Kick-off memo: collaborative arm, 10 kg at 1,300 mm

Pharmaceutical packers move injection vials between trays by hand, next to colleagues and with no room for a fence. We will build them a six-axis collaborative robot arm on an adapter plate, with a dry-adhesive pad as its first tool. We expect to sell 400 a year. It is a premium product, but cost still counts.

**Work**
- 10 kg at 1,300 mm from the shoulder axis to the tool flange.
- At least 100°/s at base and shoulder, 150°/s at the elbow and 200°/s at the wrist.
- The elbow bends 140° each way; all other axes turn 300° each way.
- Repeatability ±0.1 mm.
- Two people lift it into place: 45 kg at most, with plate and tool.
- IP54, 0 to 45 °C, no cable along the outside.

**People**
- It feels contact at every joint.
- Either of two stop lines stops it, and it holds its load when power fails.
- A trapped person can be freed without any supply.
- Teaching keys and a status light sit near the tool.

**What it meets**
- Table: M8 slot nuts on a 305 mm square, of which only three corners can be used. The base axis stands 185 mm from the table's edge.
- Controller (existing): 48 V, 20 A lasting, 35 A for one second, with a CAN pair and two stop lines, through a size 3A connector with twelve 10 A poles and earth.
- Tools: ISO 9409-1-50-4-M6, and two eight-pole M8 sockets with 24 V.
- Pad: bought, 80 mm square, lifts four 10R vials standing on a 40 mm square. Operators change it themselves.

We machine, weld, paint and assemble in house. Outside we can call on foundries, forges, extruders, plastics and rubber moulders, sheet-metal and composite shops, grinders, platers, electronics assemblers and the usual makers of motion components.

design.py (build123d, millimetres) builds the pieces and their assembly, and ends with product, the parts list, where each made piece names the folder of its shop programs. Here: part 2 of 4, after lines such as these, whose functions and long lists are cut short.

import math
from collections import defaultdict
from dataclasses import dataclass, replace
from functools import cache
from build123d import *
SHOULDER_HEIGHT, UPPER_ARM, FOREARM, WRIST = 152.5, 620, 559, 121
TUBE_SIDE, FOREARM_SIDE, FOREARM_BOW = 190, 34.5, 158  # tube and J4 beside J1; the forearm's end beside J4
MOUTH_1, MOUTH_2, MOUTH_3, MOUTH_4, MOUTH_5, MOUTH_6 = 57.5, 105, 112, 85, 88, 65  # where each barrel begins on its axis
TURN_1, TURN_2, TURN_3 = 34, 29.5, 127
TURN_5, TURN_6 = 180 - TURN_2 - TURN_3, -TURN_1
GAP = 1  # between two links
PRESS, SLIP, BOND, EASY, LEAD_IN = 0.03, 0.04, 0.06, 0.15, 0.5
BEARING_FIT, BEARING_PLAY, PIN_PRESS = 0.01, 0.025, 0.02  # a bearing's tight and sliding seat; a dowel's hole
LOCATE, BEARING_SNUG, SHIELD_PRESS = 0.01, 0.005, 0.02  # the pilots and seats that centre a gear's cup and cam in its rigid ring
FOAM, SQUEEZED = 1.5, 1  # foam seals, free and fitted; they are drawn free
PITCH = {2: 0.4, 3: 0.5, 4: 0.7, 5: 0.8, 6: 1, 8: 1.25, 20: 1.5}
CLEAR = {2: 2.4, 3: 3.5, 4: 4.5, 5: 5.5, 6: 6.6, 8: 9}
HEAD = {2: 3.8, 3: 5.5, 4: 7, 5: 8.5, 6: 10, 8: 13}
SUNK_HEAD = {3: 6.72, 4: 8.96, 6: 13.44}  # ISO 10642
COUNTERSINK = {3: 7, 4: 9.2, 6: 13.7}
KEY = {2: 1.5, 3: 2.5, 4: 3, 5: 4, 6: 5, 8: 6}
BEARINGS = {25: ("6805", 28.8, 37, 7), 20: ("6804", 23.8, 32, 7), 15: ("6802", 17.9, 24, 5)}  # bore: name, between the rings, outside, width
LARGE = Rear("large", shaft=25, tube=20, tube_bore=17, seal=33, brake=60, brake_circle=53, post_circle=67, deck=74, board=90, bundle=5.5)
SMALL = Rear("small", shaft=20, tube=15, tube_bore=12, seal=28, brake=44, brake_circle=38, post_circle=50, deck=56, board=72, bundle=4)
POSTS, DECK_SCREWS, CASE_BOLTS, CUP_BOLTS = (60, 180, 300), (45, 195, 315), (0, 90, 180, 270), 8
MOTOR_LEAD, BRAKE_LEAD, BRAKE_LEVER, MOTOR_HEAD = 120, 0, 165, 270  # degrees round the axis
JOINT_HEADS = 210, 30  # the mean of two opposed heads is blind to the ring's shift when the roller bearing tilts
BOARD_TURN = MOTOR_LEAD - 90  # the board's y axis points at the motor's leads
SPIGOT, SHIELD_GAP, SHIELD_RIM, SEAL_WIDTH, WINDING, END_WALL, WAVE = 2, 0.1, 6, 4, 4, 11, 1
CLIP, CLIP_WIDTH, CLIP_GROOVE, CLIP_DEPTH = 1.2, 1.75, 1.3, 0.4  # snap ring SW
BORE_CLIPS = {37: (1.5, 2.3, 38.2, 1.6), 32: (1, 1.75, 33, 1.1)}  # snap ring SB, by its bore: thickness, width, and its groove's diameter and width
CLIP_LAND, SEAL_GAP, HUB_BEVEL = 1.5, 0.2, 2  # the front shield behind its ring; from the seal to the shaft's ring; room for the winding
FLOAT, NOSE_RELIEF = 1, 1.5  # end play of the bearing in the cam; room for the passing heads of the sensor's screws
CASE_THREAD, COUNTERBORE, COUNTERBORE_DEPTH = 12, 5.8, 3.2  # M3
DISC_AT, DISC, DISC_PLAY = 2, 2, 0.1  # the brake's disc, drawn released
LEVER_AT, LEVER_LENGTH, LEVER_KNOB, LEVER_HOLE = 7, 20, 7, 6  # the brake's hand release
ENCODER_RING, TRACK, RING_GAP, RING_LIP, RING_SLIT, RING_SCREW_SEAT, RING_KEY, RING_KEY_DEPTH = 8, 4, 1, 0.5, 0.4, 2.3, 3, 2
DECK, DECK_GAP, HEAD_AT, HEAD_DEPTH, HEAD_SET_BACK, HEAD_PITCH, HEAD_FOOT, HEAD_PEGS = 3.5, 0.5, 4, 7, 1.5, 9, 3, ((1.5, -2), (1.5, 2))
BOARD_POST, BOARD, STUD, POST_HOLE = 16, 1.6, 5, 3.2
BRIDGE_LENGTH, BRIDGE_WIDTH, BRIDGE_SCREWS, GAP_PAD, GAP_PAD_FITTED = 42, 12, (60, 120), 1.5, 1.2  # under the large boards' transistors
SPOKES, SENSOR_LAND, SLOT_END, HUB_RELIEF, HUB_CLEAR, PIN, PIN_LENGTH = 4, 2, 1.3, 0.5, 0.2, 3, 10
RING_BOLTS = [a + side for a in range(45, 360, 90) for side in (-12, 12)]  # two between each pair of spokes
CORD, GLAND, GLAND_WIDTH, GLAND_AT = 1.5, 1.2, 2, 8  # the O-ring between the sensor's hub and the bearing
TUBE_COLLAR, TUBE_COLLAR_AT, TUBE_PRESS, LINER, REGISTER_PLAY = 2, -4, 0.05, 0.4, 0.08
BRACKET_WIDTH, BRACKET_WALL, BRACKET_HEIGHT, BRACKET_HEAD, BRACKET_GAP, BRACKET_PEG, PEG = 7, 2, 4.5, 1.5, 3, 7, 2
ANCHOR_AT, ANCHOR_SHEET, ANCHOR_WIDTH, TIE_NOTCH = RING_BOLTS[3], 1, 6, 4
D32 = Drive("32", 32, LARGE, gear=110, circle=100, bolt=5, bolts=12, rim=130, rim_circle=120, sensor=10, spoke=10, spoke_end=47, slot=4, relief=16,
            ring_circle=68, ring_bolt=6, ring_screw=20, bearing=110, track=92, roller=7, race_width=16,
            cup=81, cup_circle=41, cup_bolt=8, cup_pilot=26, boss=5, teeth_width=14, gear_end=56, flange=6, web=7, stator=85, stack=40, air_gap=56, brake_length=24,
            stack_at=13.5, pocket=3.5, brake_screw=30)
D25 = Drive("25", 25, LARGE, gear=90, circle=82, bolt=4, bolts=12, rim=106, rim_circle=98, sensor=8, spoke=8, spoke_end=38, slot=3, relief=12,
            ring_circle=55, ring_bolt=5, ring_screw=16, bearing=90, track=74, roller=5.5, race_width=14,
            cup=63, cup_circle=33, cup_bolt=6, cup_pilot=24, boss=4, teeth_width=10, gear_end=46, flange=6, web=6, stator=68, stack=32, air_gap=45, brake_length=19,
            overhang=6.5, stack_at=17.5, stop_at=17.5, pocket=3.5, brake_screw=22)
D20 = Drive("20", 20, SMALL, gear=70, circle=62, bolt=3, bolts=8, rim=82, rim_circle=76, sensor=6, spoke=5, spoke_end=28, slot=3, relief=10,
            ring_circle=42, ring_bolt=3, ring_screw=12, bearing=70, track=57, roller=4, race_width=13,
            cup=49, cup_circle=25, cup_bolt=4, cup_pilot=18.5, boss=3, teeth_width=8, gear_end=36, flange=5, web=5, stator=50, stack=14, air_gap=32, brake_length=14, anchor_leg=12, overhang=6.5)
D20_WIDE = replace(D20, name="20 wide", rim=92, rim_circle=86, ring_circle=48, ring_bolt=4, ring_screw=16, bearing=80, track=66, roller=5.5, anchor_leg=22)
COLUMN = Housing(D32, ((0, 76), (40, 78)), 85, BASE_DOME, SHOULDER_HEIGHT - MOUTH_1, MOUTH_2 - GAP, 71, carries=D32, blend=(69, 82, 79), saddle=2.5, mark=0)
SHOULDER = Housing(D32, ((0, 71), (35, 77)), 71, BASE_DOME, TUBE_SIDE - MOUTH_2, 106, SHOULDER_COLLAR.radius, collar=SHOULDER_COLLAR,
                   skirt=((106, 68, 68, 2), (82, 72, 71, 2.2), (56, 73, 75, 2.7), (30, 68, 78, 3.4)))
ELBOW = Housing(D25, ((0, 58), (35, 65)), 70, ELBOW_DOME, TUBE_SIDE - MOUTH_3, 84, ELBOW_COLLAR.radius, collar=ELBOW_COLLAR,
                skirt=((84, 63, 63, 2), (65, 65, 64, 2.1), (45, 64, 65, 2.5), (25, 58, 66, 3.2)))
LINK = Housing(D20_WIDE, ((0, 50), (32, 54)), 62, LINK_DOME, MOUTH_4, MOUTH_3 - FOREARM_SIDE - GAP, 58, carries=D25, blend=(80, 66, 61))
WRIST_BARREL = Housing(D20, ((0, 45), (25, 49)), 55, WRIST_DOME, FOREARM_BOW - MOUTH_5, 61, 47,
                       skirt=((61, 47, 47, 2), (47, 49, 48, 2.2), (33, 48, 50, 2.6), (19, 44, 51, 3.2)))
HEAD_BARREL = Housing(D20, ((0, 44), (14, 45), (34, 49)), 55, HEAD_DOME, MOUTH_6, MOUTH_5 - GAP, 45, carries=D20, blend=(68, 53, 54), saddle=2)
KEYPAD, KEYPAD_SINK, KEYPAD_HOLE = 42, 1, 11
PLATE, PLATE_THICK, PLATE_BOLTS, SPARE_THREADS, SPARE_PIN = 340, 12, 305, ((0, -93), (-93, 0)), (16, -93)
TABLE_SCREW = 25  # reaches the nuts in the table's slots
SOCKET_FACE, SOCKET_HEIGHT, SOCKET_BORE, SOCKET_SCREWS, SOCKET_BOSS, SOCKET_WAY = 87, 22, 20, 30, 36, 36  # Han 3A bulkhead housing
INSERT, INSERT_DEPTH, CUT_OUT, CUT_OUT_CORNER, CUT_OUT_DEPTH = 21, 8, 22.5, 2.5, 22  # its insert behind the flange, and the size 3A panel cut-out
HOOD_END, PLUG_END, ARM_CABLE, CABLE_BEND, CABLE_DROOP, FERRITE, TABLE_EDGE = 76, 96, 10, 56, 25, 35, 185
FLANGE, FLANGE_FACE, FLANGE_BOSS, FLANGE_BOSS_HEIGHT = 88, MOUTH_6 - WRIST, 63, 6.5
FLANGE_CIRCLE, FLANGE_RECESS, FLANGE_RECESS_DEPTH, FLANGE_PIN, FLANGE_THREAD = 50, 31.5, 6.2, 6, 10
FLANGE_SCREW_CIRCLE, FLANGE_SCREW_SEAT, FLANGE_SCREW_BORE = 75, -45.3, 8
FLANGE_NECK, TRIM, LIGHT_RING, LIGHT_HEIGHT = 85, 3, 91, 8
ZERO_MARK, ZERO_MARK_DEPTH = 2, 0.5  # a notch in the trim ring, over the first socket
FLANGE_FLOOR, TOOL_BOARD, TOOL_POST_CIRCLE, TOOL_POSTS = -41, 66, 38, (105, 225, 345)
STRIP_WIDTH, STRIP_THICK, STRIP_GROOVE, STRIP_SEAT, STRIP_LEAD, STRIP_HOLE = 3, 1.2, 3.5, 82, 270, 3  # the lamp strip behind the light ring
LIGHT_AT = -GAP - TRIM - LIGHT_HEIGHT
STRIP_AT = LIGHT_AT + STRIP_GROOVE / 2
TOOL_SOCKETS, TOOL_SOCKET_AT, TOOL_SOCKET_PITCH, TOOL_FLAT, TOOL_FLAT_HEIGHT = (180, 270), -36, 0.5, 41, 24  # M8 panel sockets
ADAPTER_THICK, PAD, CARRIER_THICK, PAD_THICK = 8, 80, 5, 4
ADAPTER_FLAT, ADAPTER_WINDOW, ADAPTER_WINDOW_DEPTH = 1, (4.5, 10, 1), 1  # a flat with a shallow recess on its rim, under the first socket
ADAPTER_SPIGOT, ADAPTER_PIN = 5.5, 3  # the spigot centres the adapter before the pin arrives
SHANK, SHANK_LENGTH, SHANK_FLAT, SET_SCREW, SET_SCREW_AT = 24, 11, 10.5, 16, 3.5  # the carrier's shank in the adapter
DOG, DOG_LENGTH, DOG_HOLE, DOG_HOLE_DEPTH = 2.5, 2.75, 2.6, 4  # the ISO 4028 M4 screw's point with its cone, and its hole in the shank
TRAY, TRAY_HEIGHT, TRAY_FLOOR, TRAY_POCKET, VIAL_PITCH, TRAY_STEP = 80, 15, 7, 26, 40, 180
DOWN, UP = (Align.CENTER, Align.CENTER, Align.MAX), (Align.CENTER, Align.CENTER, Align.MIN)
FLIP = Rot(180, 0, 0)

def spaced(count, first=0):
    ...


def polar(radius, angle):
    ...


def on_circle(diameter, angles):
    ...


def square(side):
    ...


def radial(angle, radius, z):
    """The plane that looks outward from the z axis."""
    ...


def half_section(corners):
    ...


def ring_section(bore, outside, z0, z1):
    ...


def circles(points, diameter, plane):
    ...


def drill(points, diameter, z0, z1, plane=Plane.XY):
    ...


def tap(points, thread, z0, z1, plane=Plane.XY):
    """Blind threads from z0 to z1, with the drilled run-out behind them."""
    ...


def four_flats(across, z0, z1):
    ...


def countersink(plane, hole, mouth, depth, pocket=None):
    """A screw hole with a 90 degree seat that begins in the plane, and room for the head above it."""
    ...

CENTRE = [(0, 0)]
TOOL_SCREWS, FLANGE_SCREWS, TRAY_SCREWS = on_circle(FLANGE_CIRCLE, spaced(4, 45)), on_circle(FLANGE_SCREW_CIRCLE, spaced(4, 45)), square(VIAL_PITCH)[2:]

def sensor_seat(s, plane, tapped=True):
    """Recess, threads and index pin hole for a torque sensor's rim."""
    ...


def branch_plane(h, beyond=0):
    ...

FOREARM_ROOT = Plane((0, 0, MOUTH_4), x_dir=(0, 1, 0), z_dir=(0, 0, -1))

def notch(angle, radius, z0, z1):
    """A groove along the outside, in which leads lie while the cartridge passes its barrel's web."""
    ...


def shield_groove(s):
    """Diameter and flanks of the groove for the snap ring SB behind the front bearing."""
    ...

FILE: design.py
def front_shield_section(s):
    seat = BEARINGS[s.rear.shaft][2]
    front, back, rim = s.shield_front, shield_groove(s)[-1] + CLIP_LAND, s.shield + SHIELD_PRESS
    nose = [(seat + 2, s.seal_at, 0.3), (seat + 2, front)] if s.seal_at < front else []
    outside = [*nose, (rim, front, LEAD_IN), (rim, front + SHIELD_RIM, 0.3), (s.rear.bearing_hub, front + SHIELD_RIM), (s.rear.bearing_hub, back, HUB_BEVEL)]
    inside = [(seat + BEARING_SNUG, back, 0.3), (seat + BEARING_SNUG, s.front_bearing), (s.rear.seal, s.front_bearing), (s.rear.seal, min(front, s.seal_at), LEAD_IN)]
    return outside, inside


def make_front_shield(s):
    """It holds the rotor's fixed bearing between a shoulder and a snap ring: the cam pulls into the cup while the motor drives, and pushes out while the load does."""
    with BuildPart() as shield:
        revolve(half_section(sum(front_shield_section(s), [])), Axis.Z)
        revolve(ring_section(0, *shield_groove(s)), Axis.Z, mode=Mode.SUBTRACT)
    return shield.part


def rotor_shaft_section(s):
    d, width = s.rear.shaft, BEARINGS[s.rear.shaft][3]
    cam, journal, body, ring = d - 1 + PRESS, d + BEARING_FIT, d + 3 + PRESS, s.rear.ring_seats["Motor"] - BEARING_PLAY
    front, back = s.casing_end + 1, s.shaft_end
    outside = [(cam, front, LEAD_IN), (cam, s.gear_end), (journal, s.gear_end), (journal, s.front_bearing + width), (body, s.front_bearing + width),
               (body, s.rotor_stop - 3), (d + 5, s.rotor_stop - 3), (d + 5, s.rotor_stop), (body, s.rotor_stop), (body, s.rear_bearing, LEAD_IN),
               (journal, s.rear_bearing), (journal, s.motor_end - 2), (d - EASY, s.motor_end - 2), (d - EASY, s.motor_ring, 0.3), (ring, s.motor_ring), (ring, back, 0.3)]
    return outside, [(s.rear.tube + 0.5, back), (s.rear.tube + 0.5, front)]


def key_notch(r, end):
    """The notch in a shaft's end that takes the key of its encoder ring."""
    with Locations((0, 0, end)):
        Box(r.shaft, RING_KEY, RING_KEY_DEPTH, align=(Align.MIN, Align.CENTER, Align.MAX), mode=Mode.SUBTRACT)


def make_rotor_shaft(s):
    """The brake's disc slides on four flats, whose end is the stop for the motor encoder's ring."""
    with BuildPart() as shaft:
        revolve(half_section(sum(rotor_shaft_section(s), [])), Axis.Z)
        revolve(ring_section(s.rear.shaft - 2 * CLIP_DEPTH, s.rear.shaft + 1, s.front_bearing - CLIP_GROOVE, s.front_bearing), Axis.Z, mode=Mode.SUBTRACT)
        four_flats(s.rear.flats - SLIP, s.motor_end, s.motor_ring)
        key_notch(s.rear, s.shaft_end)
    return shaft.part


def steady_bearing_at(s):
    return s.casing_end - BEARINGS[s.rear.tube][3]


def wire_tube_section(s):
    d, front, step, ring = s.rear.tube, TUBE_COLLAR_AT - TUBE_COLLAR, steady_bearing_at(s) - FLOAT, s.rear.ring_seats["Joint"] - BEARING_PLAY
    outside = [(d + 4, front), (d + 4, TUBE_COLLAR_AT), (d + 1 + TUBE_PRESS, TUBE_COLLAR_AT), (d + 1 + TUBE_PRESS, step - 2), (d - BEARING_PLAY, step),
               (d - BEARING_PLAY, s.casing_end), (ring, s.casing_end + 1), (ring, s.tube_end, 0.3)]
    return outside, [(s.rear.tube_bore, s.tube_end, 0.3), (s.rear.tube_bore, front, 1)]


def make_wire_tube(s):
    with BuildPart() as tube:
        revolve(half_section(sum(wire_tube_section(s), [])), Axis.Z)
        key_notch(s.rear, s.tube_end)
    return tube.part


def torque_sensor_section(s):
    d, land, front = s.rear.tube, SENSOR_LAND - GAP, s.seat + HUB_RELIEF
    outside = [(s.rim - EASY, s.seat, LEAD_IN), (s.rim - EASY, -GAP, LEAD_IN), (s.pilot - LOCATE, -GAP), (s.pilot - LOCATE, land, 0.3), (s.hub, land), (s.hub, s.race_width, LEAD_IN),
               (s.cup_pilot - LOCATE, s.race_width), (s.cup_pilot - LOCATE, s.hub_end, 0.3)]
    return outside, [(d + 1.6, s.hub_end), (d + 1.6, s.race_width - 1), (d + 1, s.race_width - 1.5), (d + 1, TUBE_COLLAR_AT, 0.3), (d + 5, TUBE_COLLAR_AT), (d + 5, front), (s.hub, front), (s.hub, s.seat)]


def sensor_slot(s):
    """The middle line of one slot: in along a spoke, round the hub, and out along the next spoke."""
    side, end = (s.spoke + s.slot) / 2, s.spoke_end - s.slot / 2
    root = math.sqrt(s.hub ** 2 / 4 - side ** 2)
    return (end, side), (root, side), (side, root), (side, end)


def make_torque_sensor(s):
    """The plate joins the next link to the bearing and takes all tilt. The gear's cup drives the hub, so the four spokes carry only torque."""
    a, b, c, d = sensor_slot(s)
    with BuildPart() as sensor:
        revolve(half_section(sum(torque_sensor_section(s), [])), Axis.Z)
        revolve(ring_section(s.gland, s.hub, GLAND_AT - GLAND_WIDTH / 2, GLAND_AT + GLAND_WIDTH / 2), Axis.Z, mode=Mode.SUBTRACT)
        with BuildSketch(*[Plane.XY.offset(s.seat).rotated((0, 0, turn)) for turn in spaced(SPOKES)]):
            SlotArc(Edge.make_three_point_arc(b, polar(s.hub / 2, 45), c), s.slot)
            for start, end in ((a, b), (c, d)):
                SlotCenterPoint((Vector(start) + Vector(end)) / 2, end, s.slot)
        extrude(amount=SLOT_END - s.seat, dir=(0, 0, 1), mode=Mode.SUBTRACT)
        with BuildSketch(Plane.XY.offset(-GAP)):
            with PolarLocations(s.hub / 2 + HUB_CLEAR + s.relief, SPOKES):
                SlotCenterToCenter(s.relief, s.relief)
        extrude(amount=SENSOR_LAND, mode=Mode.SUBTRACT)
        drill(on_circle(s.rim_circle, s.rim_angles), CLEAR[s.bolt], s.seat, -GAP)
        drill(on_circle(s.ring_circle, RING_BOLTS), CLEAR[s.ring_bolt], s.seat, SENSOR_LAND - GAP)
        drill(on_circle(s.rim_circle, [0]), PIN + 0.05, s.seat, -GAP)
        tap(on_circle(s.cup_circle, spaced(CUP_BOLTS)), s.cup_bolt, s.race_width, s.race_width - cup_thread(s))
        if s is D20:
            drill(FLANGE_SCREWS, 4, s.seat, -GAP)
    return sensor.part


def cup_screw(s):
    return max(2 * s.cup_bolt, 10)


def cup_thread(s):
    return cup_screw(s) - s.boss + 2


def make_cable_anchor(s):
    """A bent, plastic-coated finger under one of the sensor's screws, to which the harness is tied on the output's side."""
    eye, t = s.anchor_eye, ANCHOR_SHEET
    with BuildPart() as anchor:
        with BuildSketch():
            half = [(BRACKET_GAP, ANCHOR_WIDTH / 2), (BRACKET_GAP + 5, ANCHOR_WIDTH / 2), (s.ring_circle / 2, eye)]
            Polygon(*[(x, -y) for x, y in half], *half[::-1], align=None)
            with Locations((s.ring_circle / 2, 0)):
                Circle(eye)
                Circle(CLEAR[s.ring_bolt] / 2, mode=Mode.SUBTRACT)
        extrude(amount=t)
        with Locations((BRACKET_GAP + t / 2, 0)):
            Box(t, ANCHOR_WIDTH, s.anchor_leg, align=UP)
        for corner, radius in (((BRACKET_GAP + t, 0, t), t), ((BRACKET_GAP, 0, 0), 2 * t)):
            fillet(anchor.edges().filter_by(Axis.Y).sort_by_distance(corner)[0], radius)
        with Locations(*[(BRACKET_GAP, y, s.anchor_tie) for y in (-ANCHOR_WIDTH / 2, ANCHOR_WIDTH / 2)]):
            Box(4 * t, 2 * t, TIE_NOTCH, mode=Mode.SUBTRACT)
    return anchor.part


def head_points(r, angle, points=((0, -HEAD_PITCH / 2), (0, HEAD_PITCH / 2))):
    """Where a read head's screws, or other points of it, stand on the deck."""
    return [tuple(Vector(r.ring / 2 + HEAD_AT + x, y).rotate(Axis.Z, angle))[:2] for x, y in points]


def deck_threads(r):
    """For the board's spacers, and for the heat bridge of a large board."""
    return on_circle(r.post_circle, [*POSTS, *[a + BOARD_TURN for a in BRIDGE_SCREWS if r is LARGE]])


def deck_notches(r):
    return [(angle, r.brake / 2 + 1) for angle in (MOTOR_LEAD, BRAKE_LEAD)]


def lever_plane(s, diameter):
    return radial(BRAKE_LEVER, diameter / 2, s.motor_end + LEVER_AT)


def encoder_housing_section(s):
    r = s.rear
    return [(r.deck, s.motor_rim, 0.3), (r.deck, s.deck_at, LEAD_IN)], [(r.ring + 2, s.deck_at, 0.3), (r.ring + 2, s.motor_ring), (r.register, s.motor_ring), (r.register, s.motor_rim, 0.3)]


def make_encoder_housing(s):
    """A cup over the brake, centred on the motor housing. It lifts off over both encoder rings, carries their heads and the board, and leads the board's heat to the casting."""
    r = s.rear
    with BuildPart() as housing:
        revolve(half_section(sum(encoder_housing_section(s), [])), Axis.Z)
        drill(on_circle(r.post_circle, DECK_SCREWS), POST_HOLE, s.motor_rim, s.deck_at)
        tap(deck_threads(r), 3, s.deck_at, s.deck_at - STUD - 1)
        for angle in (MOTOR_HEAD, *JOINT_HEADS):
            drill(head_points(r, angle), 2, s.motor_ring, s.deck_at)
            drill(head_points(r, angle, HEAD_PEGS), PEG, s.motor_ring, s.deck_at)
        for angle, radius in deck_notches(r):
            notch(angle, radius, s.motor_rim, s.deck_at)
        drill(CENTRE, LEVER_HOLE, 0, (r.brake - r.deck) / 2, lever_plane(s, r.deck))
    return housing.part


BRIDGE_HOLES = on_circle(LARGE.post_circle, BRIDGE_SCREWS)
BRIDGE_AT, BRIDGE_HEIGHT, BRIDGE_SEAT = BRIDGE_HOLES[0][1], BOARD_POST - GAP_PAD_FITTED, 11


def make_heat_bridge():
    with BuildPart() as bridge:
        with Locations((0, BRIDGE_AT)):
            Box(BRIDGE_LENGTH, BRIDGE_WIDTH, BRIDGE_HEIGHT, align=UP)
        drill(BRIDGE_HOLES, CLEAR[3], 0, BRIDGE_SEAT)
        drill(BRIDGE_HOLES, COUNTERBORE, BRIDGE_SEAT, BRIDGE_HEIGHT)
    return bridge.part


def board_holes(r):
    """The three screw holes, and the hole for the bracket's peg."""
    return on_circle(r.post_circle, [a - BOARD_TURN for a in POSTS]), polar(r.post_circle / 2 - BRACKET_PEG, POSTS[2] - BOARD_TURN)


def board_shift(r):
    return (r.board - SMALL.board) / 3


def board_plugs(r):
    """Middles of the sockets: power in and out, motor, brake, motor encoder, first joint head, torque sensor, keypad, winding thermistor, second joint head, CAN in and out."""
    shift = board_shift(r)
    return {"J1": (21.5 + shift, 1), "J2": (21.5 + shift, -9), "J3": (0, r.board / 2 - 5.5), "J4": (21 + 1.2 * shift, 21 + shift),
            "J5": (-20 - shift, -20.5 - shift), "J6": (-30.5 - 1.5 * shift, -4), "J7": (-26.5 - shift, 5), "J8": (-10.5, -27 - shift), "J9": (-22 - 1.2 * shift, 21 + shift),
            "J10": (30.5 + 1.5 * shift, -4), "J11": (12 + shift / 2, 2), "J12": (12 + shift / 2, -8)}


def make_drive_board(r):
    screws, peg = board_holes(r)
    with BuildPart() as board:
        revolve(ring_section(r.tube_bore, r.board, 0, BOARD), Axis.Z)
        drill(screws, POST_HOLE, 0, BOARD)
        drill([peg], PEG, 0, BOARD)
    return board.part


# ================================================================ flange unit and tool
def tool_flange_section():
    front = FLANGE_FACE + FLANGE_BOSS_HEIGHT
    outside = [(FLANGE_BOSS, FLANGE_FACE, 1), (FLANGE_BOSS, front), (FLANGE, front, 1.5), (FLANGE, LIGHT_AT), (FLANGE_NECK - EASY, LIGHT_AT), (FLANGE_NECK - EASY, -GAP, 0.3)]
    room = [(D20.rim, -GAP, LEAD_IN), (D20.rim, D20.seat), (D20.opening, D20.seat), (D20.opening, FLANGE_FLOOR), (0, FLANGE_FLOOR)]
    recess = [(0, FLANGE_FACE + FLANGE_RECESS_DEPTH), (FLANGE_RECESS, FLANGE_FACE + FLANGE_RECESS_DEPTH), (FLANGE_RECESS, FLANGE_FACE, 1)]
    return outside, room + recess


def make_tool_flange():
    with BuildPart() as flange:
        revolve(half_section(sum(tool_flange_section(), [])), Axis.Z)
        sensor_seat(D20, Plane.XY, tapped=False)
        drill(FLANGE_SCREWS, CLEAR[4], FLANGE_FACE, D20.seat)
        drill(FLANGE_SCREWS, FLANGE_SCREW_BORE, FLANGE_FACE, FLANGE_SCREW_SEAT)
        tap(TOOL_SCREWS, 6, FLANGE_FACE, FLANGE_FACE + FLANGE_THREAD)
        countersink(Plane((FLANGE_CIRCLE / 2, 0, FLANGE_FACE), z_dir=(0, 0, -1)), FLANGE_PIN, FLANGE_PIN + 2 * LEAD_IN, FLANGE_RECESS_DEPTH)
        drill(on_circle(FLANGE_CIRCLE, [0]), FLANGE_PIN - 0.2, FLANGE_FACE, FLANGE_FACE + FLANGE_RECESS_DEPTH + 1)
        tap(on_circle(TOOL_POST_CIRCLE, TOOL_POSTS), 3, FLANGE_FLOOR, FLANGE_FLOOR - STUD - 1)
        for angle in TOOL_SOCKETS:
            with Locations(radial(angle, TOOL_FLAT, FLANGE_FACE + FLANGE_BOSS_HEIGHT)):
                Box(2 * TOOL_FLAT_HEIGHT, 40, 5, align=UP, mode=Mode.SUBTRACT)
            drill(CENTRE, 8, 0, -9, radial(angle, TOOL_FLAT, TOOL_SOCKET_AT))
        # Groove for the lamp strip, and the hole for its lead
        revolve(ring_section(STRIP_SEAT, FLANGE_NECK, LIGHT_AT, LIGHT_AT + STRIP_GROOVE), Axis.Z, mode=Mode.SUBTRACT)
        drill(CENTRE, STRIP_HOLE, 0, -10, radial(STRIP_LEAD, STRIP_SEAT / 2, STRIP_AT))
    return flange.part


ZERO_MARK_AT = polar((FLANGE + ZERO_MARK) / 2 - ZERO_MARK_DEPTH, TOOL_SOCKETS[0])


def trim_ring_section():
    return [(FLANGE, 0), (FLANGE, TRIM, 0.3)], [(FLANGE_NECK, TRIM), (FLANGE_NECK, 0, 0.3)]


def make_trim_ring():
    with BuildPart() as ring:
        revolve(half_section(sum(trim_ring_section(), [])), Axis.Z)
        drill([ZERO_MARK_AT], ZERO_MARK, 0, TRIM)
    return ring.part


def light_ring_section():
    return [(LIGHT_RING, 0, 1), (LIGHT_RING, LIGHT_HEIGHT, 1)], [(FLANGE_NECK + 0.3, LIGHT_HEIGHT), (FLANGE_NECK + 0.3, 0, LEAD_IN)]


def make_light_ring():
    with BuildPart() as ring:
        revolve(half_section(sum(light_ring_section(), [])), Axis.Z)
    return ring.part


def make_tool_board():
    with BuildPart() as board:
        revolve(ring_section(SMALL.tube_bore, TOOL_BOARD, 0, BOARD), Axis.Z)
        drill(on_circle(TOOL_POST_CIRCLE, [-a for a in TOOL_POSTS]), POST_HOLE, 0, BOARD)
    return board.part


SET_SCREW_PLANE = radial(90, FLANGE_BOSS / 2, SET_SCREW_AT)
WINDOW_PLANE = radial(TOOL_SOCKETS[0], FLANGE_BOSS / 2 - ADAPTER_FLAT, ADAPTER_THICK / 2)
SET_SCREW_SINK = FLANGE_BOSS / 2 - SHANK_FLAT + DOG_LENGTH - SET_SCREW
DOG_SEATS = [radial(angle, SHANK_FLAT, SET_SCREW_AT) for angle in spaced(4)]


def tool_adapter_section():
    spigot, top = FLANGE_RECESS - SLIP, ADAPTER_THICK + ADAPTER_SPIGOT
    outside = [(FLANGE_BOSS, 0, LEAD_IN), (FLANGE_BOSS, ADAPTER_THICK, LEAD_IN), (spigot, ADAPTER_THICK), (spigot, top, LEAD_IN)]
    return outside, [(0, top), (0, SHANK_LENGTH + 0.3), (SHANK, SHANK_LENGTH + 0.3), (SHANK, 0, LEAD_IN)]


def make_tool_adapter():
    with BuildPart() as adapter:
        revolve(half_section(sum(tool_adapter_section(), [])), Axis.Z)
        for at in TOOL_SCREWS:
            countersink(Plane(at, z_dir=(0, 0, -1)), CLEAR[6], COUNTERSINK[6], ADAPTER_THICK)
        drill(on_circle(FLANGE_CIRCLE, [0]), FLANGE_PIN - PIN_PRESS, 0, ADAPTER_THICK)
        drill(CENTRE, CLEAR[4], 0, -SET_SCREW_SINK, SET_SCREW_PLANE)
        drill(CENTRE, 4, 0, -SET_SCREW_SINK - SET_SCREW, SET_SCREW_PLANE)
        split(bisect_by=WINDOW_PLANE, keep=Keep.BOTTOM)
        with BuildSketch(WINDOW_PLANE):
            RectangleRounded(*ADAPTER_WINDOW)
        extrude(amount=-ADAPTER_WINDOW_DEPTH, mode=Mode.SUBTRACT)
    return adapter.part


def make_pad_carrier():
    """In each of the square pad's four positions, the set screw's point enters a hole and its cone seats in the mouth: the load hangs on the point, even if the screw is slack."""
    with BuildPart() as carrier:
        revolve(half_section([(0, 0), (SHANK - SLIP, 0), (SHANK - SLIP, SHANK_LENGTH, LEAD_IN), (0, SHANK_LENGTH)]), Axis.Z)
        four_flats(2 * SHANK_FLAT, 0, SHANK_LENGTH)
        for seat in DOG_SEATS:
            countersink(seat, DOG_HOLE, 4, DOG_HOLE_DEPTH)
        Box(PAD, PAD, CARRIER_THICK, align=DOWN)
    return carrier.part


# ================================================================ bought pieces
def make_ring(bore, outside, z0, z1):
    """Bearing rings, seals, springs, washers and magnet rings."""
    with BuildPart() as ring:
        revolve(ring_section(bore, outside, z0, z1), Axis.Z)
    return ring.part


def hex_socket(key, z):
    with BuildSketch(Plane.XY.offset(z)) as sketch:
        RegularPolygon(key / 2, 6, major_radius=False)
    return sketch.sketch


def make_cap_screw(d, length):
    with BuildPart() as screw:
        revolve(half_section([(0, -length), (d, -length), (d, 0), (HEAD[d], 0), (HEAD[d], d, d / 10), (0, d)]), Axis.Z)
        extrude(hex_socket(KEY[d], d), -d / 2, mode=Mode.SUBTRACT)
    return screw.part


def make_button_screw(length):
    with BuildPart() as screw:
        revolve(half_section([(0, -length), (3, -length), (3, 0), (5.7, 0), (5.7, 0.3), (4.6, 1.1), (2.8, 1.65), (0, 1.65)]), Axis.Z)
        extrude(hex_socket(2, 1.65), -1.1, mode=Mode.SUBTRACT)
    return screw.part

def make_countersunk_screw(d, length):
    with BuildPart() as screw:
        revolve(half_section([(0, -length), (d, -length), (d, (d - SUNK_HEAD[d]) / 2), (SUNK_HEAD[d], 0), (0, 0)]), Axis.Z)
        extrude(hex_socket(0.65 * d, 0), -0.4 * d, mode=Mode.SUBTRACT)
    return screw.part


def make_tapping_screw():
    with BuildPart() as screw:
        revolve(half_section([(0, -8), (2.2, -8), (2.2, -1.1), (4.4, 0), (0, 0)]), Axis.Z)
        extrude(hex_socket(1.6, 0), -0.9, mode=Mode.SUBTRACT)
    return screw.part


def make_set_screw():
    cone = DOG_LENGTH - SET_SCREW
    with BuildPart() as screw:
        revolve(half_section([(0, -SET_SCREW), (DOG, -SET_SCREW), (DOG, cone - (4 - DOG) / 2), (4, cone), (4, 0), (0, 0)]), Axis.Z)
        extrude(hex_socket(2, 0), -2, mode=Mode.SUBTRACT)
    return screw.part


def make_snap_ring(r):
    bore = r.shaft - 2 * CLIP_DEPTH
    with BuildPart() as ring:
        revolve(ring_section(bore, bore + 2 * CLIP_WIDTH, -CLIP, 0), Axis.Z, 340)
    return ring.part


def make_bore_snap_ring(r):
    thick, width, outside, _ = BORE_CLIPS[BEARINGS[r.shaft][2]]
    with BuildPart() as ring:
        revolve(ring_section(outside - 2 * width, outside, 0, thick), Axis.Z, 340)
    return ring.part


def make_pin(d, length):
    with BuildPart() as pin:
        revolve(half_section([(0, 0), (d, 0, 0.3), (d, length, 0.3), (0, length)]), Axis.Z)
    return pin.part


def make_spacer(length, stud=STUD):
    with BuildPart() as spacer:
        extrude(hex_socket(4.8, 0), length)
        Cylinder(1.5, stud, align=DOWN)
        drill(CENTRE, 3, length, length - 7)
    return spacer.part


def roller_track(s):
    """Place and half diagonal of the crossed rollers."""
    return s.race_width / 2 + 1.25, s.roller / math.sqrt(2)


def ring_thread(s):
    return SENSOR_LAND - GAP, s.seat + s.ring_screw + 2


def make_output_inner_ring(s):
    """It carries the sensor's plate, and stands clear of its hub and of the gear's cup."""
    (z, half), land, bore, front, back = roller_track(s), SENSOR_LAND - GAP, s.gland + 2 * GLAND, -GAP / 2, s.race_width - 0.5
    with BuildPart() as ring:
        revolve(half_section([(bore, land + 0.5, 0.8), (s.hub + 5, land + 0.5), (s.hub + 5, land), (s.pilot, land), (s.pilot, front), (s.race, front, 0.3), (s.race, z - half + 0.5),
                              (s.track - 2 * half, z), (s.race, z + half - 0.5), (s.race, back), (bore, back)]), Axis.Z)
        drill(on_circle(s.ring_circle, RING_BOLTS), s.ring_bolt, *ring_thread(s))
    return ring.part


def make_output_outer_ring(s):
    """The outer ring with its rollers; it runs on as the gear's casing."""
    (z, half), back, nose = roller_track(s), s.casing_end, s.bearing - 2 * NOSE_RELIEF
    step = [(s.bearing, s.race_width + 4, 1), (s.gear, s.race_width + 4)] if s.bearing > s.gear else []
    with BuildPart() as ring:
        revolve(half_section([(s.race + 7, 0), (nose, 0, LEAD_IN), (nose, s.bolt), (s.bearing, s.bolt), *step, (s.gear, back), (s.casing, back, 0.3), (s.casing, s.race_width),
                              (s.race + 2, s.race_width), (s.race + 2, z + half + 0.4), (s.track - 2 * half + 0.2, z), (s.race + 2, z - half - 0.4), (s.race + 2, 3), (s.race + 7, 3)]), Axis.Z)
        drill(on_circle(s.circle, s.web_angles), s.bolt, back, back - 2 * s.bolt - 3)
        drill(on_circle(s.circle, CASE_BOLTS), 3, back, back - CASE_THREAD)
    return ring.part


def make_hub_seal(s):
    with BuildPart() as ring:
        Torus((s.gland + CORD) / 2, CORD / 2)
    return ring.part


def make_tube_liner(s):
    """Flared into the tube's mouth; the joint encoder's ring shuts it in."""
    bore, front = s.rear.tube_bore + PRESS, TUBE_COLLAR_AT - TUBE_COLLAR
    outside = [(bore + 2, front), (bore, front + 1), (bore, s.tube_end - 0.5)]
    with BuildPart() as liner:
        revolve(half_section(outside + [(d - 2 * LINER, z) for d, z in outside[::-1]]), Axis.Z)
    return liner.part


def make_circular_spline(s):
    """One spigot centres the roller bearing, the other the motor."""
    front = s.casing_end
    with BuildPart() as ring:
        revolve(half_section([(s.cup + 0.2, front - SPIGOT), (s.casing - LOCATE, front - SPIGOT, 0.3), (s.casing - LOCATE, front), (s.gear, front), (s.gear, s.gear_end),
                              (s.shield - LOCATE, s.gear_end), (s.shield - LOCATE, s.gear_end + SPIGOT, 0.3), (s.cup + 0.2, s.gear_end + SPIGOT)]), Axis.Z)
        drill(on_circle(s.circle, spaced(s.bolts + 4)), CLEAR[s.bolt], front, s.gear_end)
    return ring.part


def make_flexspline(s):
    boss, z = s.hub, s.race_width
    with BuildPart() as cup:
        revolve(half_section([(s.cup_pilot, z, LEAD_IN), (boss, z), (boss, z + 1), (s.cup, z + 1, 1), (s.cup, s.gear_end), (s.cup - 1.6, s.gear_end), (s.cup - 1.6, z + 1.8, 0.6), (boss, z + 1.8),
                              (boss, z + s.boss), (s.cup_pilot, z + s.boss)]), Axis.Z)
        drill(on_circle(s.cup_circle, spaced(CUP_BOLTS)), CLEAR[s.cup_bolt], z, z + s.boss)
    return cup.part


def make_wave_generator(s):
    """The cam with its flexible bearing, drawn round, and a seat for the bearing that steadies the wire tube."""
    seat, front, nose, rim = BEARINGS[s.rear.tube][2] - BEARING_FIT, s.casing_end, steady_bearing_at(s), s.cup - 1.8
    with BuildPart() as cam:
        revolve(half_section([(seat, nose), (seat + 6, nose), (seat + 6, front), (rim, front), (rim, s.gear_end), (s.rear.shaft - 1, s.gear_end, 0.1), (s.rear.shaft - 1, front + 1),
                              (seat - 3, front + 1), (seat - 3, front), (seat, front)]), Axis.Z)
        for z in (front, s.gear_end - 1.5):
            revolve(ring_section(0.8 * rim, rim - 3, z, z + 1.5), Axis.Z, mode=Mode.SUBTRACT)
    return cam.part


def make_stator(s):
    with BuildPart() as stator:
        revolve(ring_section(s.air_gap + 0.5, s.stator - BOND, s.stack_front, s.stack_back), Axis.Z)
        revolve(half_section([(s.air_gap + 3, s.stack_front - WINDING, 1), (s.stator - 3, s.stack_front - WINDING, 1), (s.stator - 3, s.stack_back + WINDING, 1), (s.air_gap + 3, s.stack_back + WINDING, 1)]), Axis.Z)
    return stator.part


def make_brake_body(s):
    """Counter plate, armature and coil round the disc's slot, with the thread of the hand release."""
    r, screws = s.rear, on_circle(s.rear.brake_circle, POSTS)
    slot = s.motor_end + DISC_AT - DISC_PLAY, s.motor_end + DISC_AT + DISC + DISC_PLAY
    with BuildPart() as brake:
        revolve(ring_section(r.shaft + 2, r.brake, s.motor_end, s.brake_end), Axis.Z)
        revolve(ring_section(0, r.brake_circle - 4.5, *slot), Axis.Z, mode=Mode.SUBTRACT)
        revolve(ring_section(r.brake - 1.5, r.brake, *slot), Axis.Z, mode=Mode.SUBTRACT)
        drill(screws, CLEAR[3], s.motor_end, s.brake_end)
        drill(screws, 7.5, s.brake_end - 3, s.brake_end)
        drill(CENTRE, 3, 0, -STUD, lever_plane(s, r.brake))
    return brake.part


def make_release_lever():
    """It lies bare when the cap is off. Pressed along the axis, it lifts the armature without any supply; let go, the brake closes."""
    neck = LEVER_LENGTH - LEVER_KNOB
    with BuildPart() as lever:
        revolve(half_section([(0, -STUD), (3, -STUD), (3, neck), (LEVER_KNOB, neck, 1), (LEVER_KNOB, LEVER_LENGTH, 1), (0, LEVER_LENGTH)]), Axis.Z)
    return lever.part


def make_brake_disc(s):
    """Its bore slides on the shaft's flats, so that the armature clamps it to the counter plate."""
    r = s.rear
    with BuildSketch() as bore:
        Circle(r.shaft / 2)
        Rectangle(r.flats + SLIP, r.flats + SLIP, mode=Mode.INTERSECT)
    with BuildPart() as disc:
        with BuildSketch(Plane.XY.offset(s.motor_end + DISC_AT)):
            Circle((r.brake_circle - 5.5) / 2)
            add(bore.sketch, mode=Mode.SUBTRACT)
        extrude(amount=DISC)
    return disc.part


def make_read_head(lift):
    """Looks along -x at a track that lies so much above the motor's, and stands back from all else; the screws stand on the y axis, and two pegs set the air gap."""
    height = lift + ENCODER_RING - DECK
    with BuildPart() as head:
        with Locations((HEAD_SET_BACK / 2, 0)):
            Box(HEAD_DEPTH - HEAD_SET_BACK, HEAD_PITCH + 4.5, HEAD_FOOT, align=UP)
            Box(HEAD_DEPTH - HEAD_SET_BACK, HEAD_PITCH - 4.5, height, align=UP)
        with Locations((0, 0, height)):
            Box(HEAD_DEPTH, HEAD_PITCH - 4.5, TRACK, align=DOWN)
        with Locations(*HEAD_PEGS):
            Cylinder((PEG - SLIP) / 2, PEG, align=DOWN)
        drill([(0, -HEAD_PITCH / 2), (0, HEAD_PITCH / 2)], CLEAR[2], 0, HEAD_FOOT)
    return head.part


def make_strain_gauges(s):
    """A foil ring with two separate bridges, each with a pair of gauges on every spoke, and their two converters at the outer end of one."""
    with BuildPart() as foil:
        revolve(Rot(0, 0, 180) * ring_section(2 * s.spoke_end + 1, 2 * s.spoke_end + 7, s.seat - 0.4, s.seat), Axis.Z, 270)
        with Locations((0, 0, s.seat)):
            with PolarLocations((s.hub / 2 + s.spoke_end) / 2 + 2, SPOKES):
                Box(s.spoke_end - s.hub / 2 + 2, s.spoke - 1, 0.4, align=DOWN)
            with Locations((s.spoke_end + 2, 0)):
                Box(5, 12, 5, align=DOWN)
    return foil.part


def make_lip_seal(bore, outside, lip, back):
    """The lip looks toward the grease."""
    k = math.copysign(1, back - lip)
    with BuildPart() as seal:
        revolve(half_section([(outside, lip), (outside, back), (bore + 1.5, back), (bore, lip + k), (bore, lip + 0.4 * k), (bore + 1.4, lip + 0.4 * k), (bore + 3, back - k),
                              (outside - 2, back - k), (outside - 2, lip)]), Axis.Z)
    return seal.part


def make_output_seal(s):
    return make_lip_seal(s.race, s.race + 7, 3, 0)


def make_shaft_seal(r):
    return make_lip_seal(r.shaft, r.seal, 0, SEAL_WIDTH)


def gap_seal_size(h):
    outside = 2 * (h.nose[0][1] if h is not WRIST_BARREL else HEAD_BARREL.nose[0][1]) - 1
    return outside - 4, outside


def make_gap_seal(h):
    return make_ring(*gap_seal_size(h), -GAP, FOAM - GAP)


def make_rotor(s):
    """Where the magnets reach past the shaft's stop, a recess clears the front shield's hub."""
    with BuildPart() as rotor:
        revolve(ring_section(s.rear.shaft + 3, s.air_gap - 0.5, s.stack_front, s.stack_back), Axis.Z)
        if s.stack_front < s.rotor_stop:
            drill(CENTRE, s.rear.bearing_hub + 2, s.stack_front, s.rotor_stop)
    return rotor.part


def ball_track(bore, play=0):
    """The section of the room that a bearing's balls run in."""
    _, _, outside, width = BEARINGS[bore]
    return circles([((bore + outside) / 4, width / 2)], 0.3 * (outside - bore) + play, Plane.XZ)


def make_inner_ring(bore):
    with BuildPart() as ring:
        revolve(ring_section(bore, BEARINGS[bore][1], 0, BEARINGS[bore][3]), Axis.Z)
        revolve(ball_track(bore, SLIP), Axis.Z, mode=Mode.SUBTRACT)
    return ring.part


def make_outer_ring(bore):
    """The outer ring with balls and seals, which lie a little behind its faces."""
    _, between, outside, width = BEARINGS[bore]
    shoulder = outside - (between - bore)
    with BuildPart() as ring:
        revolve(ring_section(shoulder, outside, 0, width), Axis.Z)
        revolve(ring_section(between + 0.1, shoulder, 0.3, width - 0.3), Axis.Z)
        revolve(ball_track(bore), Axis.Z)
    return ring.part


def make_wave_spring(r):
    seat = BEARINGS[r.shaft][2]
    return make_ring(seat - 4, seat - 0.4, 0, WAVE)


def ring_screw(r):
    """The seat of the screw that draws an encoder ring's slit shut."""
    return Plane((r.ring / 2 - 2.8, RING_SCREW_SEAT, (ENCODER_RING - TRACK) / 2), x_dir=(1, 0, 0), z_dir=(0, 1, 0))


def make_encoder_ring(r, kind):
    """A magnet track above a slit steel clamp hub, which screens it from the magnets below. A key enters the notch in its shaft's end, so that it
    goes back at the same angle. The joint's has a lip that stops on the wire tube's end."""
    seat, hub, lip = r.ring_seats[kind], ENCODER_RING - TRACK, ENCODER_RING - RING_LIP
    bore = [(seat, ENCODER_RING)] if kind == "Motor" else [(r.tube_bore - LINER, ENCODER_RING), (r.tube_bore - LINER, lip), (seat, lip)]
    with BuildPart() as ring:
        revolve(half_section([(r.ring - 2, 0), (r.ring - 2, hub), (r.ring, hub), (r.ring, ENCODER_RING), *bore, (seat, 0)]), Axis.Z)
        with Locations((seat / 2, 0, ENCODER_RING)):
            Box(2, RING_KEY - LOCATE, RING_KEY_DEPTH, align=DOWN)
        with Locations((0, 0, hub)):
            Box(r.ring, 2 * RING_SLIT, hub, align=(Align.MIN, Align.CENTER, Align.MAX), mode=Mode.SUBTRACT)
            Box(r.ring, r.ring, RING_SLIT, align=(Align.CENTER, Align.MIN, Align.MAX), mode=Mode.SUBTRACT)
        with Locations(ring_screw(r)):
            Box(hub, hub, r.ring, align=UP, mode=Mode.SUBTRACT)
        drill(CENTRE, 2.2, 0, -RING_SCREW_SEAT, ring_screw(r))
        drill(CENTRE, 2, 0, -r.ring, ring_screw(r))
    return ring.part


def make_thermal_pad():
    with BuildPart() as pad:
        with Locations((0, BRIDGE_AT, BRIDGE_HEIGHT)):
            Box(BRIDGE_LENGTH, BRIDGE_WIDTH, GAP_PAD, align=UP)
    return pad.part


def make_lamp_strip():
    with BuildPart() as strip:
        revolve(Rot(0, 0, STRIP_LEAD - 4) * ring_section(STRIP_SEAT, STRIP_SEAT + 2 * STRIP_THICK, STRIP_AT - STRIP_WIDTH / 2, STRIP_AT + STRIP_WIDTH / 2), Axis.Z, 358)
    return strip.part


def make_base_socket():
    """Bulkhead housing with its insert and locking lever; z points out of the foot."""
    with BuildPart() as socket:
        with BuildSketch():
            RectangleRounded(40, 28, 4)
        extrude(amount=3)
        with BuildSketch():
            RectangleRounded(24, 26, 3)
        extrude(amount=24)
        with BuildSketch():
            RectangleRounded(INSERT, INSERT, 1)
        extrude(amount=-INSERT_DEPTH)
        with Locations((13.5, 0, 16), (-13.5, 0, 16)):
            Box(3, 22, 7, align=UP)
        with Locations((14.5, 0, 16), (-14.5, 0, 16)):
            Box(1.5, 12, 18, align=UP)
        with Locations((0, 14, 16)):
            Box(30, 6, 7, align=UP)
        with Locations((0, 17, 20)):
            Box(18, 4, 22, align=UP)
        drill(on_circle(SOCKET_SCREWS, (0, 180)), CLEAR[3], 0, 3)
    return socket.part


def make_arm_plug():
    with BuildPart() as hood:
        for z, side, corner in ((24, 27, 3), (60, 27, 3), (HOOD_END, 25, 11.5)):
            with BuildSketch(Plane.XY.offset(z)):
                RectangleRounded(side, side, corner)
        loft(ruled=True)
        drill(CENTRE, 20, HOOD_END, HOOD_END - 8)
    return hood.part


def make_cable_gland():
    length = PLUG_END - HOOD_END
    with BuildPart() as gland:
        revolve(half_section([(0, -6), (20, -6), (20, 0), (19, 0), (19, length, 3), (0, length)]), Axis.Z)
        extrude(hex_socket(22, 0), 4)
        extrude(hex_socket(22, 7), 8)
    return gland.part


def make_ferrite():
    with BuildPart() as sleeve:
        revolve(half_section([(ARM_CABLE, 0), (19, 0, 1.5), (19, FERRITE, 1.5), (ARM_CABLE, FERRITE)]), Axis.Z)
    return sleeve.part


def make_tool_socket():
    with BuildPart() as socket:
        revolve(half_section([(0, -8), (8, -8), (8, 0), (11.5, 0), (11.5, 2), (10, 2), (10, 7, 0.5), (7, 7), (7, 4), (0, 4)]), Axis.Z)
    return socket.part


def make_socket_cap():
    with BuildPart() as cap:
        revolve(half_section([(0, 4), (7, 4), (7.3, 5.5), (7, 7), (10, 7), (10, 12, 1.5), (0, 12)]), Axis.Z)
    return cap.part


def make_keypad():
    with BuildPart() as keypad:
        Cylinder(KEYPAD / 2, KEYPAD_SINK, align=UP)
        with Locations((0, 0), *on_circle(27, spaced(4))):
            Cone(5, 4.2, KEYPAD_SINK + 0.8, align=UP)
    return keypad.part


def make_adhesive_pad():
    with BuildPart() as pad:
        Box(PAD, PAD, PAD_THICK, align=UP)
    return pad.part


def make_tray():
    with BuildPart() as tray:
        Box(TRAY, TRAY, TRAY_HEIGHT, align=UP)
        chamfer(tray.edges().filter_by(Axis.Z), 1.5)
        drill(square(VIAL_PITCH), TRAY_POCKET, TRAY_FLOOR, TRAY_HEIGHT)
        chamfer(tray.edges().group_by(Axis.Z)[-1], 1)
        for at in TRAY_SCREWS:
            countersink(Plane((*at, TRAY_FLOOR)), CLEAR[4], COUNTERSINK[4], TRAY_FLOOR)
    return tray.part


def make_vial():
    with BuildPart() as vial:
        revolve(half_section([(0, 0), (24, 0, 1), (24, 31), (16.5, 36), (16.5, 41), (20, 41.5), (20, 45, 0.5), (12.6, 45), (12.6, 36), (22, 30), (22, 1), (0, 1)]), Axis.Z)
    return vial.part


# ================================================================ where everything sits
TABLE = Pos(0, 0, TABLE_SCREW - PLATE_THICK)  # the table's face; the screws' tips lie at z = 0
BASE = TABLE * Pos(0, 0, PLATE_THICK)
COLUMN_FRAME = BASE * Rot(0, 0, TURN_1)
ARM_FRAME = COLUMN_FRAME * Pos(0, 0, SHOULDER_HEIGHT) * Rot(0, -TURN_2, 0)
FOREARM_FRAME = ARM_FRAME * Pos(0, FOREARM_SIDE, UPPER_ARM) * Rot(0, -TURN_3, 0)
WRIST_FRAME = FOREARM_FRAME * Pos(0, 0, FOREARM) * Rot(0, -TURN_5, 0)


def frame(parent, origin, x, z):
    return parent * Plane(origin, x_dir=x, z_dir=z).location


# Each barrel's frame, and the frame of what its drive turns
HOUSINGS = dict(enumerate((COLUMN, SHOULDER, ELBOW, LINK, WRIST_BARREL, HEAD_BARREL), 1))
CASE = {1: frame(COLUMN_FRAME, (0, 0, MOUTH_1), (0, 1, 0), (0, 0, 1)),
        2: frame(ARM_FRAME, (0, MOUTH_2, 0), (0, 0, 1), (0, 1, 0)),
        3: frame(ARM_FRAME, (0, MOUTH_3, UPPER_ARM), (0, 0, -1), (0, 1, 0)),
        4: FOREARM_FRAME * FOREARM_ROOT.location,
        5: frame(FOREARM_FRAME, (0, MOUTH_5, FOREARM), (0, 0, -1), (0, 1, 0)),
        6: frame(WRIST_FRAME, (0, 0, MOUTH_6), (0, 1, 0), (0, 0, -1))}
OUTPUT = {1: BASE * Pos(0, 0, MOUTH_1), 4: CASE[4], 6: CASE[6] * Rot(0, 0, TURN_6),
          **{n: CASE[k] * branch_plane(HOUSINGS[k], GAP).location for n, k in ((2, 1), (3, 4), (5, 6))}}
LINKS = ["foot", "column", "upper arm", "elbow link", "forearm", "wrist", "flange"]
CASE_BODY = {n: LINKS[n - (n > 2)] for n in HOUSINGS}
OUTPUT_BODY = {n: LINKS[n - (n < 3)] for n in HOUSINGS}
TOOL_FACE = FLANGE_FACE - ADAPTER_THICK - CARRIER_THICK - PAD_THICK

PLACES, BODIES, PIECES, JOINS = defaultdict(list), {link: [] for link in LINKS}, {}, []


def point(place, x=0, y=0, z=0):
    return [round(v, 3) for v in (place * Pos(x, y, z)).position]


def way(place, x=0, y=0, z=1):
    return [round(v, 6) for v in (place * Pos(x, y, z)).position - place.position]


def fit(piece, body, *places):
    """Sets copies of a piece on a body, and gives their names."""
    names = [f"{piece}-{len(PLACES[piece]) + k + 1}" for k in range(len(places))]
    PLACES[piece] += places
    BODIES.setdefault(body, []).extend(names)
    return names


def copies(piece, shape):
    return [Part(shape.wrapped.Moved(place.wrapped)) for place in PLACES[piece]]


def join(how, *pairs):
    JOINS.extend([a, b[0], how] for some, b in pairs for a in some)


def made(name, material, finish, **more):
    PIECES[name] = {"folder": name.lower().replace(" ", "_"), "material": material, "finish": finish, **more}
    return name


def bought(name, what, material=None, finish=None, grams=None, **more):
    PIECES[name] = {"bought": what, **({"material": material, "finish": finish, "grams": grams} if material else {}), **more}
    return name


def threads(points, d, z0, z1, male=False, pitch=None):
    return [{"male": male, "d": d, "pitch": pitch or PITCH[d], "from": [*p, z0], "to": [*p, z1]} for p in points]


def side_thread(plane, d, z0, z1):
    return [{"male": False, "d": d, "pitch": PITCH[d], "from": point(plane.location, z=z0), "to": point(plane.location, z=z1)}]


def cap_screw(d, length):
    return bought(f"Screw M{d}x{length} with thread lock", f"ISO4762 M{d}x{length}")


def sunk_screw(d, length, body, *seats, name=None):
    piece = bought(name or f"Countersunk screw M{d}x{length} with thread lock", f"ISO10642 M{d}x{length}")
    return fit(piece, body, *[seat * Pos(0, 0, (SUNK_HEAD[d] - COUNTERSINK[d]) / 2) for seat in seats])


def spacer(length, stud=STUD, lock="thread lock"):
    return bought(f"Spacer M3x{length}", f"hexagon spacer M3 x {length}, male-female, with {lock}", "stainless steel 303", "steel", round(0.14 * length, 1),
                  threads=threads(CENTRE, 3, 0, -stud, True) + threads(CENTRE, 3, length, length - 7))


def pin(d, length):
    return bought(f"Dowel pin {d}x{length}", f"ISO2338 {d}x{length}")


def put(names, place, side, travel):
    """A step of the order: the copies come along a frame's z, from that side."""
    return {"put": names, "from": way(place, z=side), "travel": travel}


def group(name, first, *steps):
    return {"group": name, "steps": [{"put": first}, *steps]}


def screw_in(piece, body, place, points, z, side, travel=60):
    """Fits screws with their heads on one side of the level z, and gives their step."""
    return put(fit(piece, body, *[place * Pos(*p, z) * (Location() if side > 0 else FLIP) for p in points]), place, side, travel)


def ball_bearing(bore, inner_body, outer_body, place):
    name = BEARINGS[bore][0]
    return [fit(bought(f"Bearing {name} {ring} ring", f"BEARING {name}"), body, place) for ring, body in (("inner", inner_body), ("outer", outer_body))]


WHITE, WHITE_PLASTIC, BAR, CAST = "#f4f3f0 paint", "#f4f3f0 plastic", "aluminium 6061-T6", "aluminium A356"
BEARING_STEEL = "bearing steel 100Cr6", "steel"
# size: ratio; lasting torque of motor and brake; lasting and peak torque and speed of the joint
RATINGS = {32: (120, 3.0, 4.0, 275, 346, 120), 25: (100, 1.5, 2.2, 120, 163, 180), 20: (100, 0.5, 0.6, 40, 50, 225)}
# size: grams of rigid ring, cup, cam, stator, magnets, brake, brake disc
GRAMS = {32: (410, 135, 380, 915, 360, 370, 20), 25: (225, 75, 160, 480, 205, 285, 20), 20: (110, 40, 75, 140, 35, 100, 8)}
ROLLERS = {D32: (20, 1090, 420), D25: (12, 670, 240), D20: (6, 295, 140), D20_WIDE: (11, 375, 205)}  # dynamic rating in kN, grams of outer and inner ring
BOARDS = dict(enumerate(("large", "large", "elbow", "small", "small", "head"), 1))
UNITS = {}


def output_steps(n):
    """Fits the roller bearing of drive n, and the torque sensor with the wire tube in its hub; gives the steps that build the sensor, and those that join the two."""
    s, case, out, held, turned = HOUSINGS[n].drive, CASE[n], OUTPUT[n], CASE_BODY[n], OUTPUT_BODY[n]
    holes, eye, screw, (rating, *grams) = on_circle(s.ring_circle, RING_BOLTS), polar(s.ring_circle / 2, ANCHOR_AT), cap_screw(s.ring_bolt, s.ring_screw), ROLLERS[s]
    rollers = f"crossed roller bearing {s.hub:g}x{s.bearing}x{s.race_width} with tapped rings and gear casing, pitch circle {s.track}, C {rating} kN"
    casing_threads = threads(on_circle(s.circle, s.web_angles), s.bolt, s.casing_end, s.casing_end - 2 * s.bolt - 3) + threads(on_circle(s.circle, CASE_BOLTS), 3, s.casing_end, s.casing_end - CASE_THREAD)
    outer = fit(bought(f"Output bearing outer ring {s.name}", rollers, *BEARING_STEEL, grams[0], threads=casing_threads), held, case)
    inner = fit(bought(f"Output bearing inner ring {s.name}", rollers, *BEARING_STEEL, grams[1], threads=threads(holes, s.ring_bolt, *ring_thread(s))), turned, out)
    seal = fit(bought(f"Output seal {s.name}", f"lip seal {s.race}x{s.race + 7}x3", "rubber NBR", "black rubber", 3), held, case)
    sensor = fit(made(f"Torque sensor {s.name}", "alloy steel 42CrMo4", "nickel"), turned, out)
    gauges = fit(bought(f"Strain gauges {s.size}", f"two strain gauge bridges on foil, each with 24-bit converter and RS-485 output, with lead, 5 V, size {s.size}", "PET", "#b5651d plastic", 3), turned, out)
    hub_seal = fit(bought(f"Hub seal {s.size}", f"ORING {s.gland:g}x{CORD}"), turned, out * Pos(0, 0, GLAND_AT))
    tube = fit(made(f"Wire tube {s.size}", BAR, "aluminium"), turned, out)
    liner = fit(bought(f"Tube liner {s.size}", f"thin-wall PTFE sleeve {s.rear.tube_bore}x{LINER}, cut to length and flared", "PTFE", "white plastic", round(s.size / 4.5)), turned, out)
    anchor = fit(made(f"Cable anchor {s.name}", "stainless steel 304", "black paint"), turned, out * Pos(0, 0, s.seat) * Rot(0, 0, ANCHOR_AT) * FLIP)
    join("press", (seal, outer), (tube, sensor), (liner, tube))
    join("glue", (gauges, sensor))
    UNITS[n] = dict(gauges=gauges[0], anchor=anchor[0], tube=tube[0])
    return (group(f"sensor {n}", sensor, put(tube, case, -1, 180), put(liner, case, -1, 180), put(hub_seal, case, 1, 180), put(gauges, case, -1, 20)),
            [outer + inner, put(seal, case, -1, 20), put([f"@sensor {n}"], case, -1, 180), screw_in(screw, turned, out, [p for p in holes if p != eye], s.seat, -1),
             put(anchor, case, -1, 20), screw_in(screw, turned, out, [eye], s.seat - ANCHOR_SHEET, -1)])


def encoder_steps(n):
    """Fits both encoders of drive n and their housing. Nothing here is glued or pressed, so the brake can be changed."""
    s, case, held = HOUSINGS[n].drive, CASE[n], CASE_BODY[n]
    r, rings, heads, UNITS[n]["heads"] = s.rear, [], [], []
    # The motor's encoder is absolute too, so that the drive holds the load before the brake opens
    for kind, what, body, shaft, angles, z in (("Motor", "absolute 17-bit", f"J{n} rotor", "shaft", [MOTOR_HEAD], s.motor_ring), ("Joint", "absolute 20-bit", OUTPUT_BODY[n], "tube", JOINT_HEADS, s.joint_ring)):
        place = (case if kind == "Motor" else OUTPUT[n]) * Pos(0, 0, z)
        ring = fit(bought(f"{kind} encoder ring {r.name}", f"{what} magnetic encoder ring on a keyed clamp hub, {r.ring} mm", "stainless steel 430", "dark grey plastic", 20,
                          threads=side_thread(ring_screw(r), 2, -RING_SCREW_SEAT - RING_SLIT, -RING_SCREW_SEAT - 6)), body, place)
        join("clamp", (ring, [UNITS[n][shaft]]))
        rings += [put(ring, case, 1, 30), screw_in(cap_screw(2, 6), body, place * ring_screw(r).location, CENTRE, 0, 1, 20)]
        for angle in angles:
            head = fit(bought(f"{kind} encoder head", f"{what} encoder read head, 5 V, with locating pegs and lead", "PBT-GF30", "black plastic", 3), held,
                       case * Rot(0, 0, angle) * Pos(r.ring / 2 + HEAD_AT, 0, s.deck_at))
            heads += [put(head, case, 1, 20), screw_in(cap_screw(2, 6), held, case, head_points(r, angle), s.deck_at + HEAD_FOOT, 1, 20)]
            UNITS[n]["heads"] += head
    return [*rings, put(fit(made(f"Encoder housing {s.size}", BAR, "aluminium"), held, case), case, 1, 60),
            screw_in(spacer(BOARD_POST), held, case, on_circle(r.post_circle, POSTS), s.deck_at, 1),
            screw_in(cap_screw(3, round(s.deck_at - s.motor_rim + STUD)), held, case, on_circle(r.post_circle, DECK_SCREWS), s.deck_at, 1), *heads]


def cartridge(n):
    """Fits drive n, and gives the steps that build it on the bench."""
    s, case, out, held, turned, rotor = HOUSINGS[n].drive, CASE[n], OUTPUT[n], CASE_BODY[n], OUTPUT_BODY[n], f"J{n} rotor"
    r, size, (ratio, motor_torque, brake_torque, *_), grams = s.rear, s.size, RATINGS[s.size], GRAMS[s.size]
    sensor, output = output_steps(n)

    # Gear and roller bearing come from one maker, with holes and spigots to order; the teeth are left out
    # Flange sealant on both faces of the rigid ring keeps the grease in
    gear = f"strain wave reducer set, cup type, size {size}, ratio {ratio}"
    rigid = fit(bought(f"Circular spline {size}", gear, "ductile iron", "blackened steel", grams[0]), held, case)
    cup = fit(bought(f"Flexspline {size}", gear, "alloy steel 42CrMo4", "steel", grams[1]), turned, out)
    cam = fit(bought(f"Wave generator {size}", gear, *BEARING_STEEL, grams[2]), rotor, case)
    steady = ball_bearing(r.tube, turned, rotor, case * Pos(0, 0, steady_bearing_at(s)))

    motor = f"frameless brushless servo motor {s.stator}x{s.stack} with winding thermistor, 48 V, {motor_torque} N m"
    housing = fit(made(f"Motor housing {size}", BAR, "aluminium"), held, case)
    stator = fit(bought(f"Stator {size}", motor, "electrical steel M270-35A", "copper", grams[3]), held, case)
    magnets = fit(bought(f"Rotor {size}", motor, "mild steel S235", "blackened steel", grams[4]), rotor, case)
    shaft = fit(made(f"Rotor shaft {size}", "stainless steel 420", "stainless steel"), rotor, case)
    front, back = (ball_bearing(r.shaft, rotor, held, case * Pos(0, 0, z)) for z in (s.front_bearing, s.rear_bearing))
    clip = fit(bought(f"Snap ring {r.name}", f"snap ring SW {r.shaft} for shafts", "spring steel", "blackened steel", 1, flexible=True), rotor, case * Pos(0, 0, s.front_bearing))
    _, _, seat, width = BEARINGS[r.shaft]
    spring = fit(bought(f"Wave spring {r.name}", f"wave spring washer for a {seat} mm bearing seat, free height 2", "spring steel", "blackened steel", 1), held, case * Pos(0, 0, s.rear_bearing + width))
    shield = fit(made(f"Front shield {size}", BAR, "aluminium"), held, case)
    bore_clip = fit(bought(f"Bore snap ring {r.name}", f"snap ring SB {seat} for bores", "spring steel", "blackened steel", 3 if r is LARGE else 1, flexible=True), held, case * Pos(0, 0, s.front_bearing + width))
    seal = fit(bought(f"Shaft seal {r.name}", f"lip seal {r.shaft}x{r.seal}x{SEAL_WIDTH}", "rubber NBR", "black rubber", 2), held, case * Pos(0, 0, s.seal_at))

    brakes = f"spring-applied power-off brake {r.brake}x{s.brake_length} with hand release, 48 V 6 W, {brake_torque} N m"
    brake = fit(bought(f"Brake {size}", brakes, "mild steel S235", "zinc steel", grams[5], threads=side_thread(lever_plane(s, r.brake), 3, 0, -STUD)), held, case)
    disc = fit(bought(f"Brake disc {size}", brakes, "mild steel S235", "blackened steel", grams[6]), rotor, case)

    join("press", (cam, shaft), (steady[1], cam), (magnets, shaft), (front[0] + back[0], shaft), (shield, housing), (seal, shield))
    join("snap", (clip, shaft), (bore_clip, shield))
    join("glue", (stator, housing))
    UNITS[n].update(stator=stator[0], magnets=magnets[0], shaft=shaft[0], cam=cam[0], cup=cup[0], brake=brake[0])
    case_seat = s.web_front - COUNTERBORE_DEPTH
    return [
        sensor,
        group(f"gear {n}", *output, put(cup, case, 1, 160), screw_in(cap_screw(s.cup_bolt, cup_screw(s)), turned, out, on_circle(s.cup_circle, spaced(CUP_BOLTS)), s.race_width + s.boss, 1),
              put(rigid, case, 1, 130)),
        group(f"shield {n}", shield, put(sum(front, []), case, 1, 20), put(bore_clip, case, 1, 10)),
        group(f"rotor {n}", shaft, put(magnets, case, 1, 90), put([f"@shield {n}"], case, -1, 40), put(clip, case, -1, 30), put(sum(back, []), case, 1, 50)),
        group(f"motor {n}", housing, put(spring, case, -1, 70), put(stator, case, -1, 70), put([f"@rotor {n}"], case, -1, 110), put(seal, case, -1, 30),
              put(cam, case, -1, 30), put(sum(steady, []), case, -1, 20)),
        group(f"drive {n}", [f"@gear {n}"], put([f"@motor {n}"], case, 1, 140),
              screw_in(cap_screw(3, 5 * round((case_seat - s.casing_end + 8) / 5)), held, case, on_circle(s.circle, CASE_BOLTS), case_seat, 1, 100),
              put(brake + disc, case, 1, 50), screw_in(cap_screw(3, s.brake_screw), held, case, on_circle(r.brake_circle, POSTS), s.brake_end - 3, 1), *encoder_steps(n))]
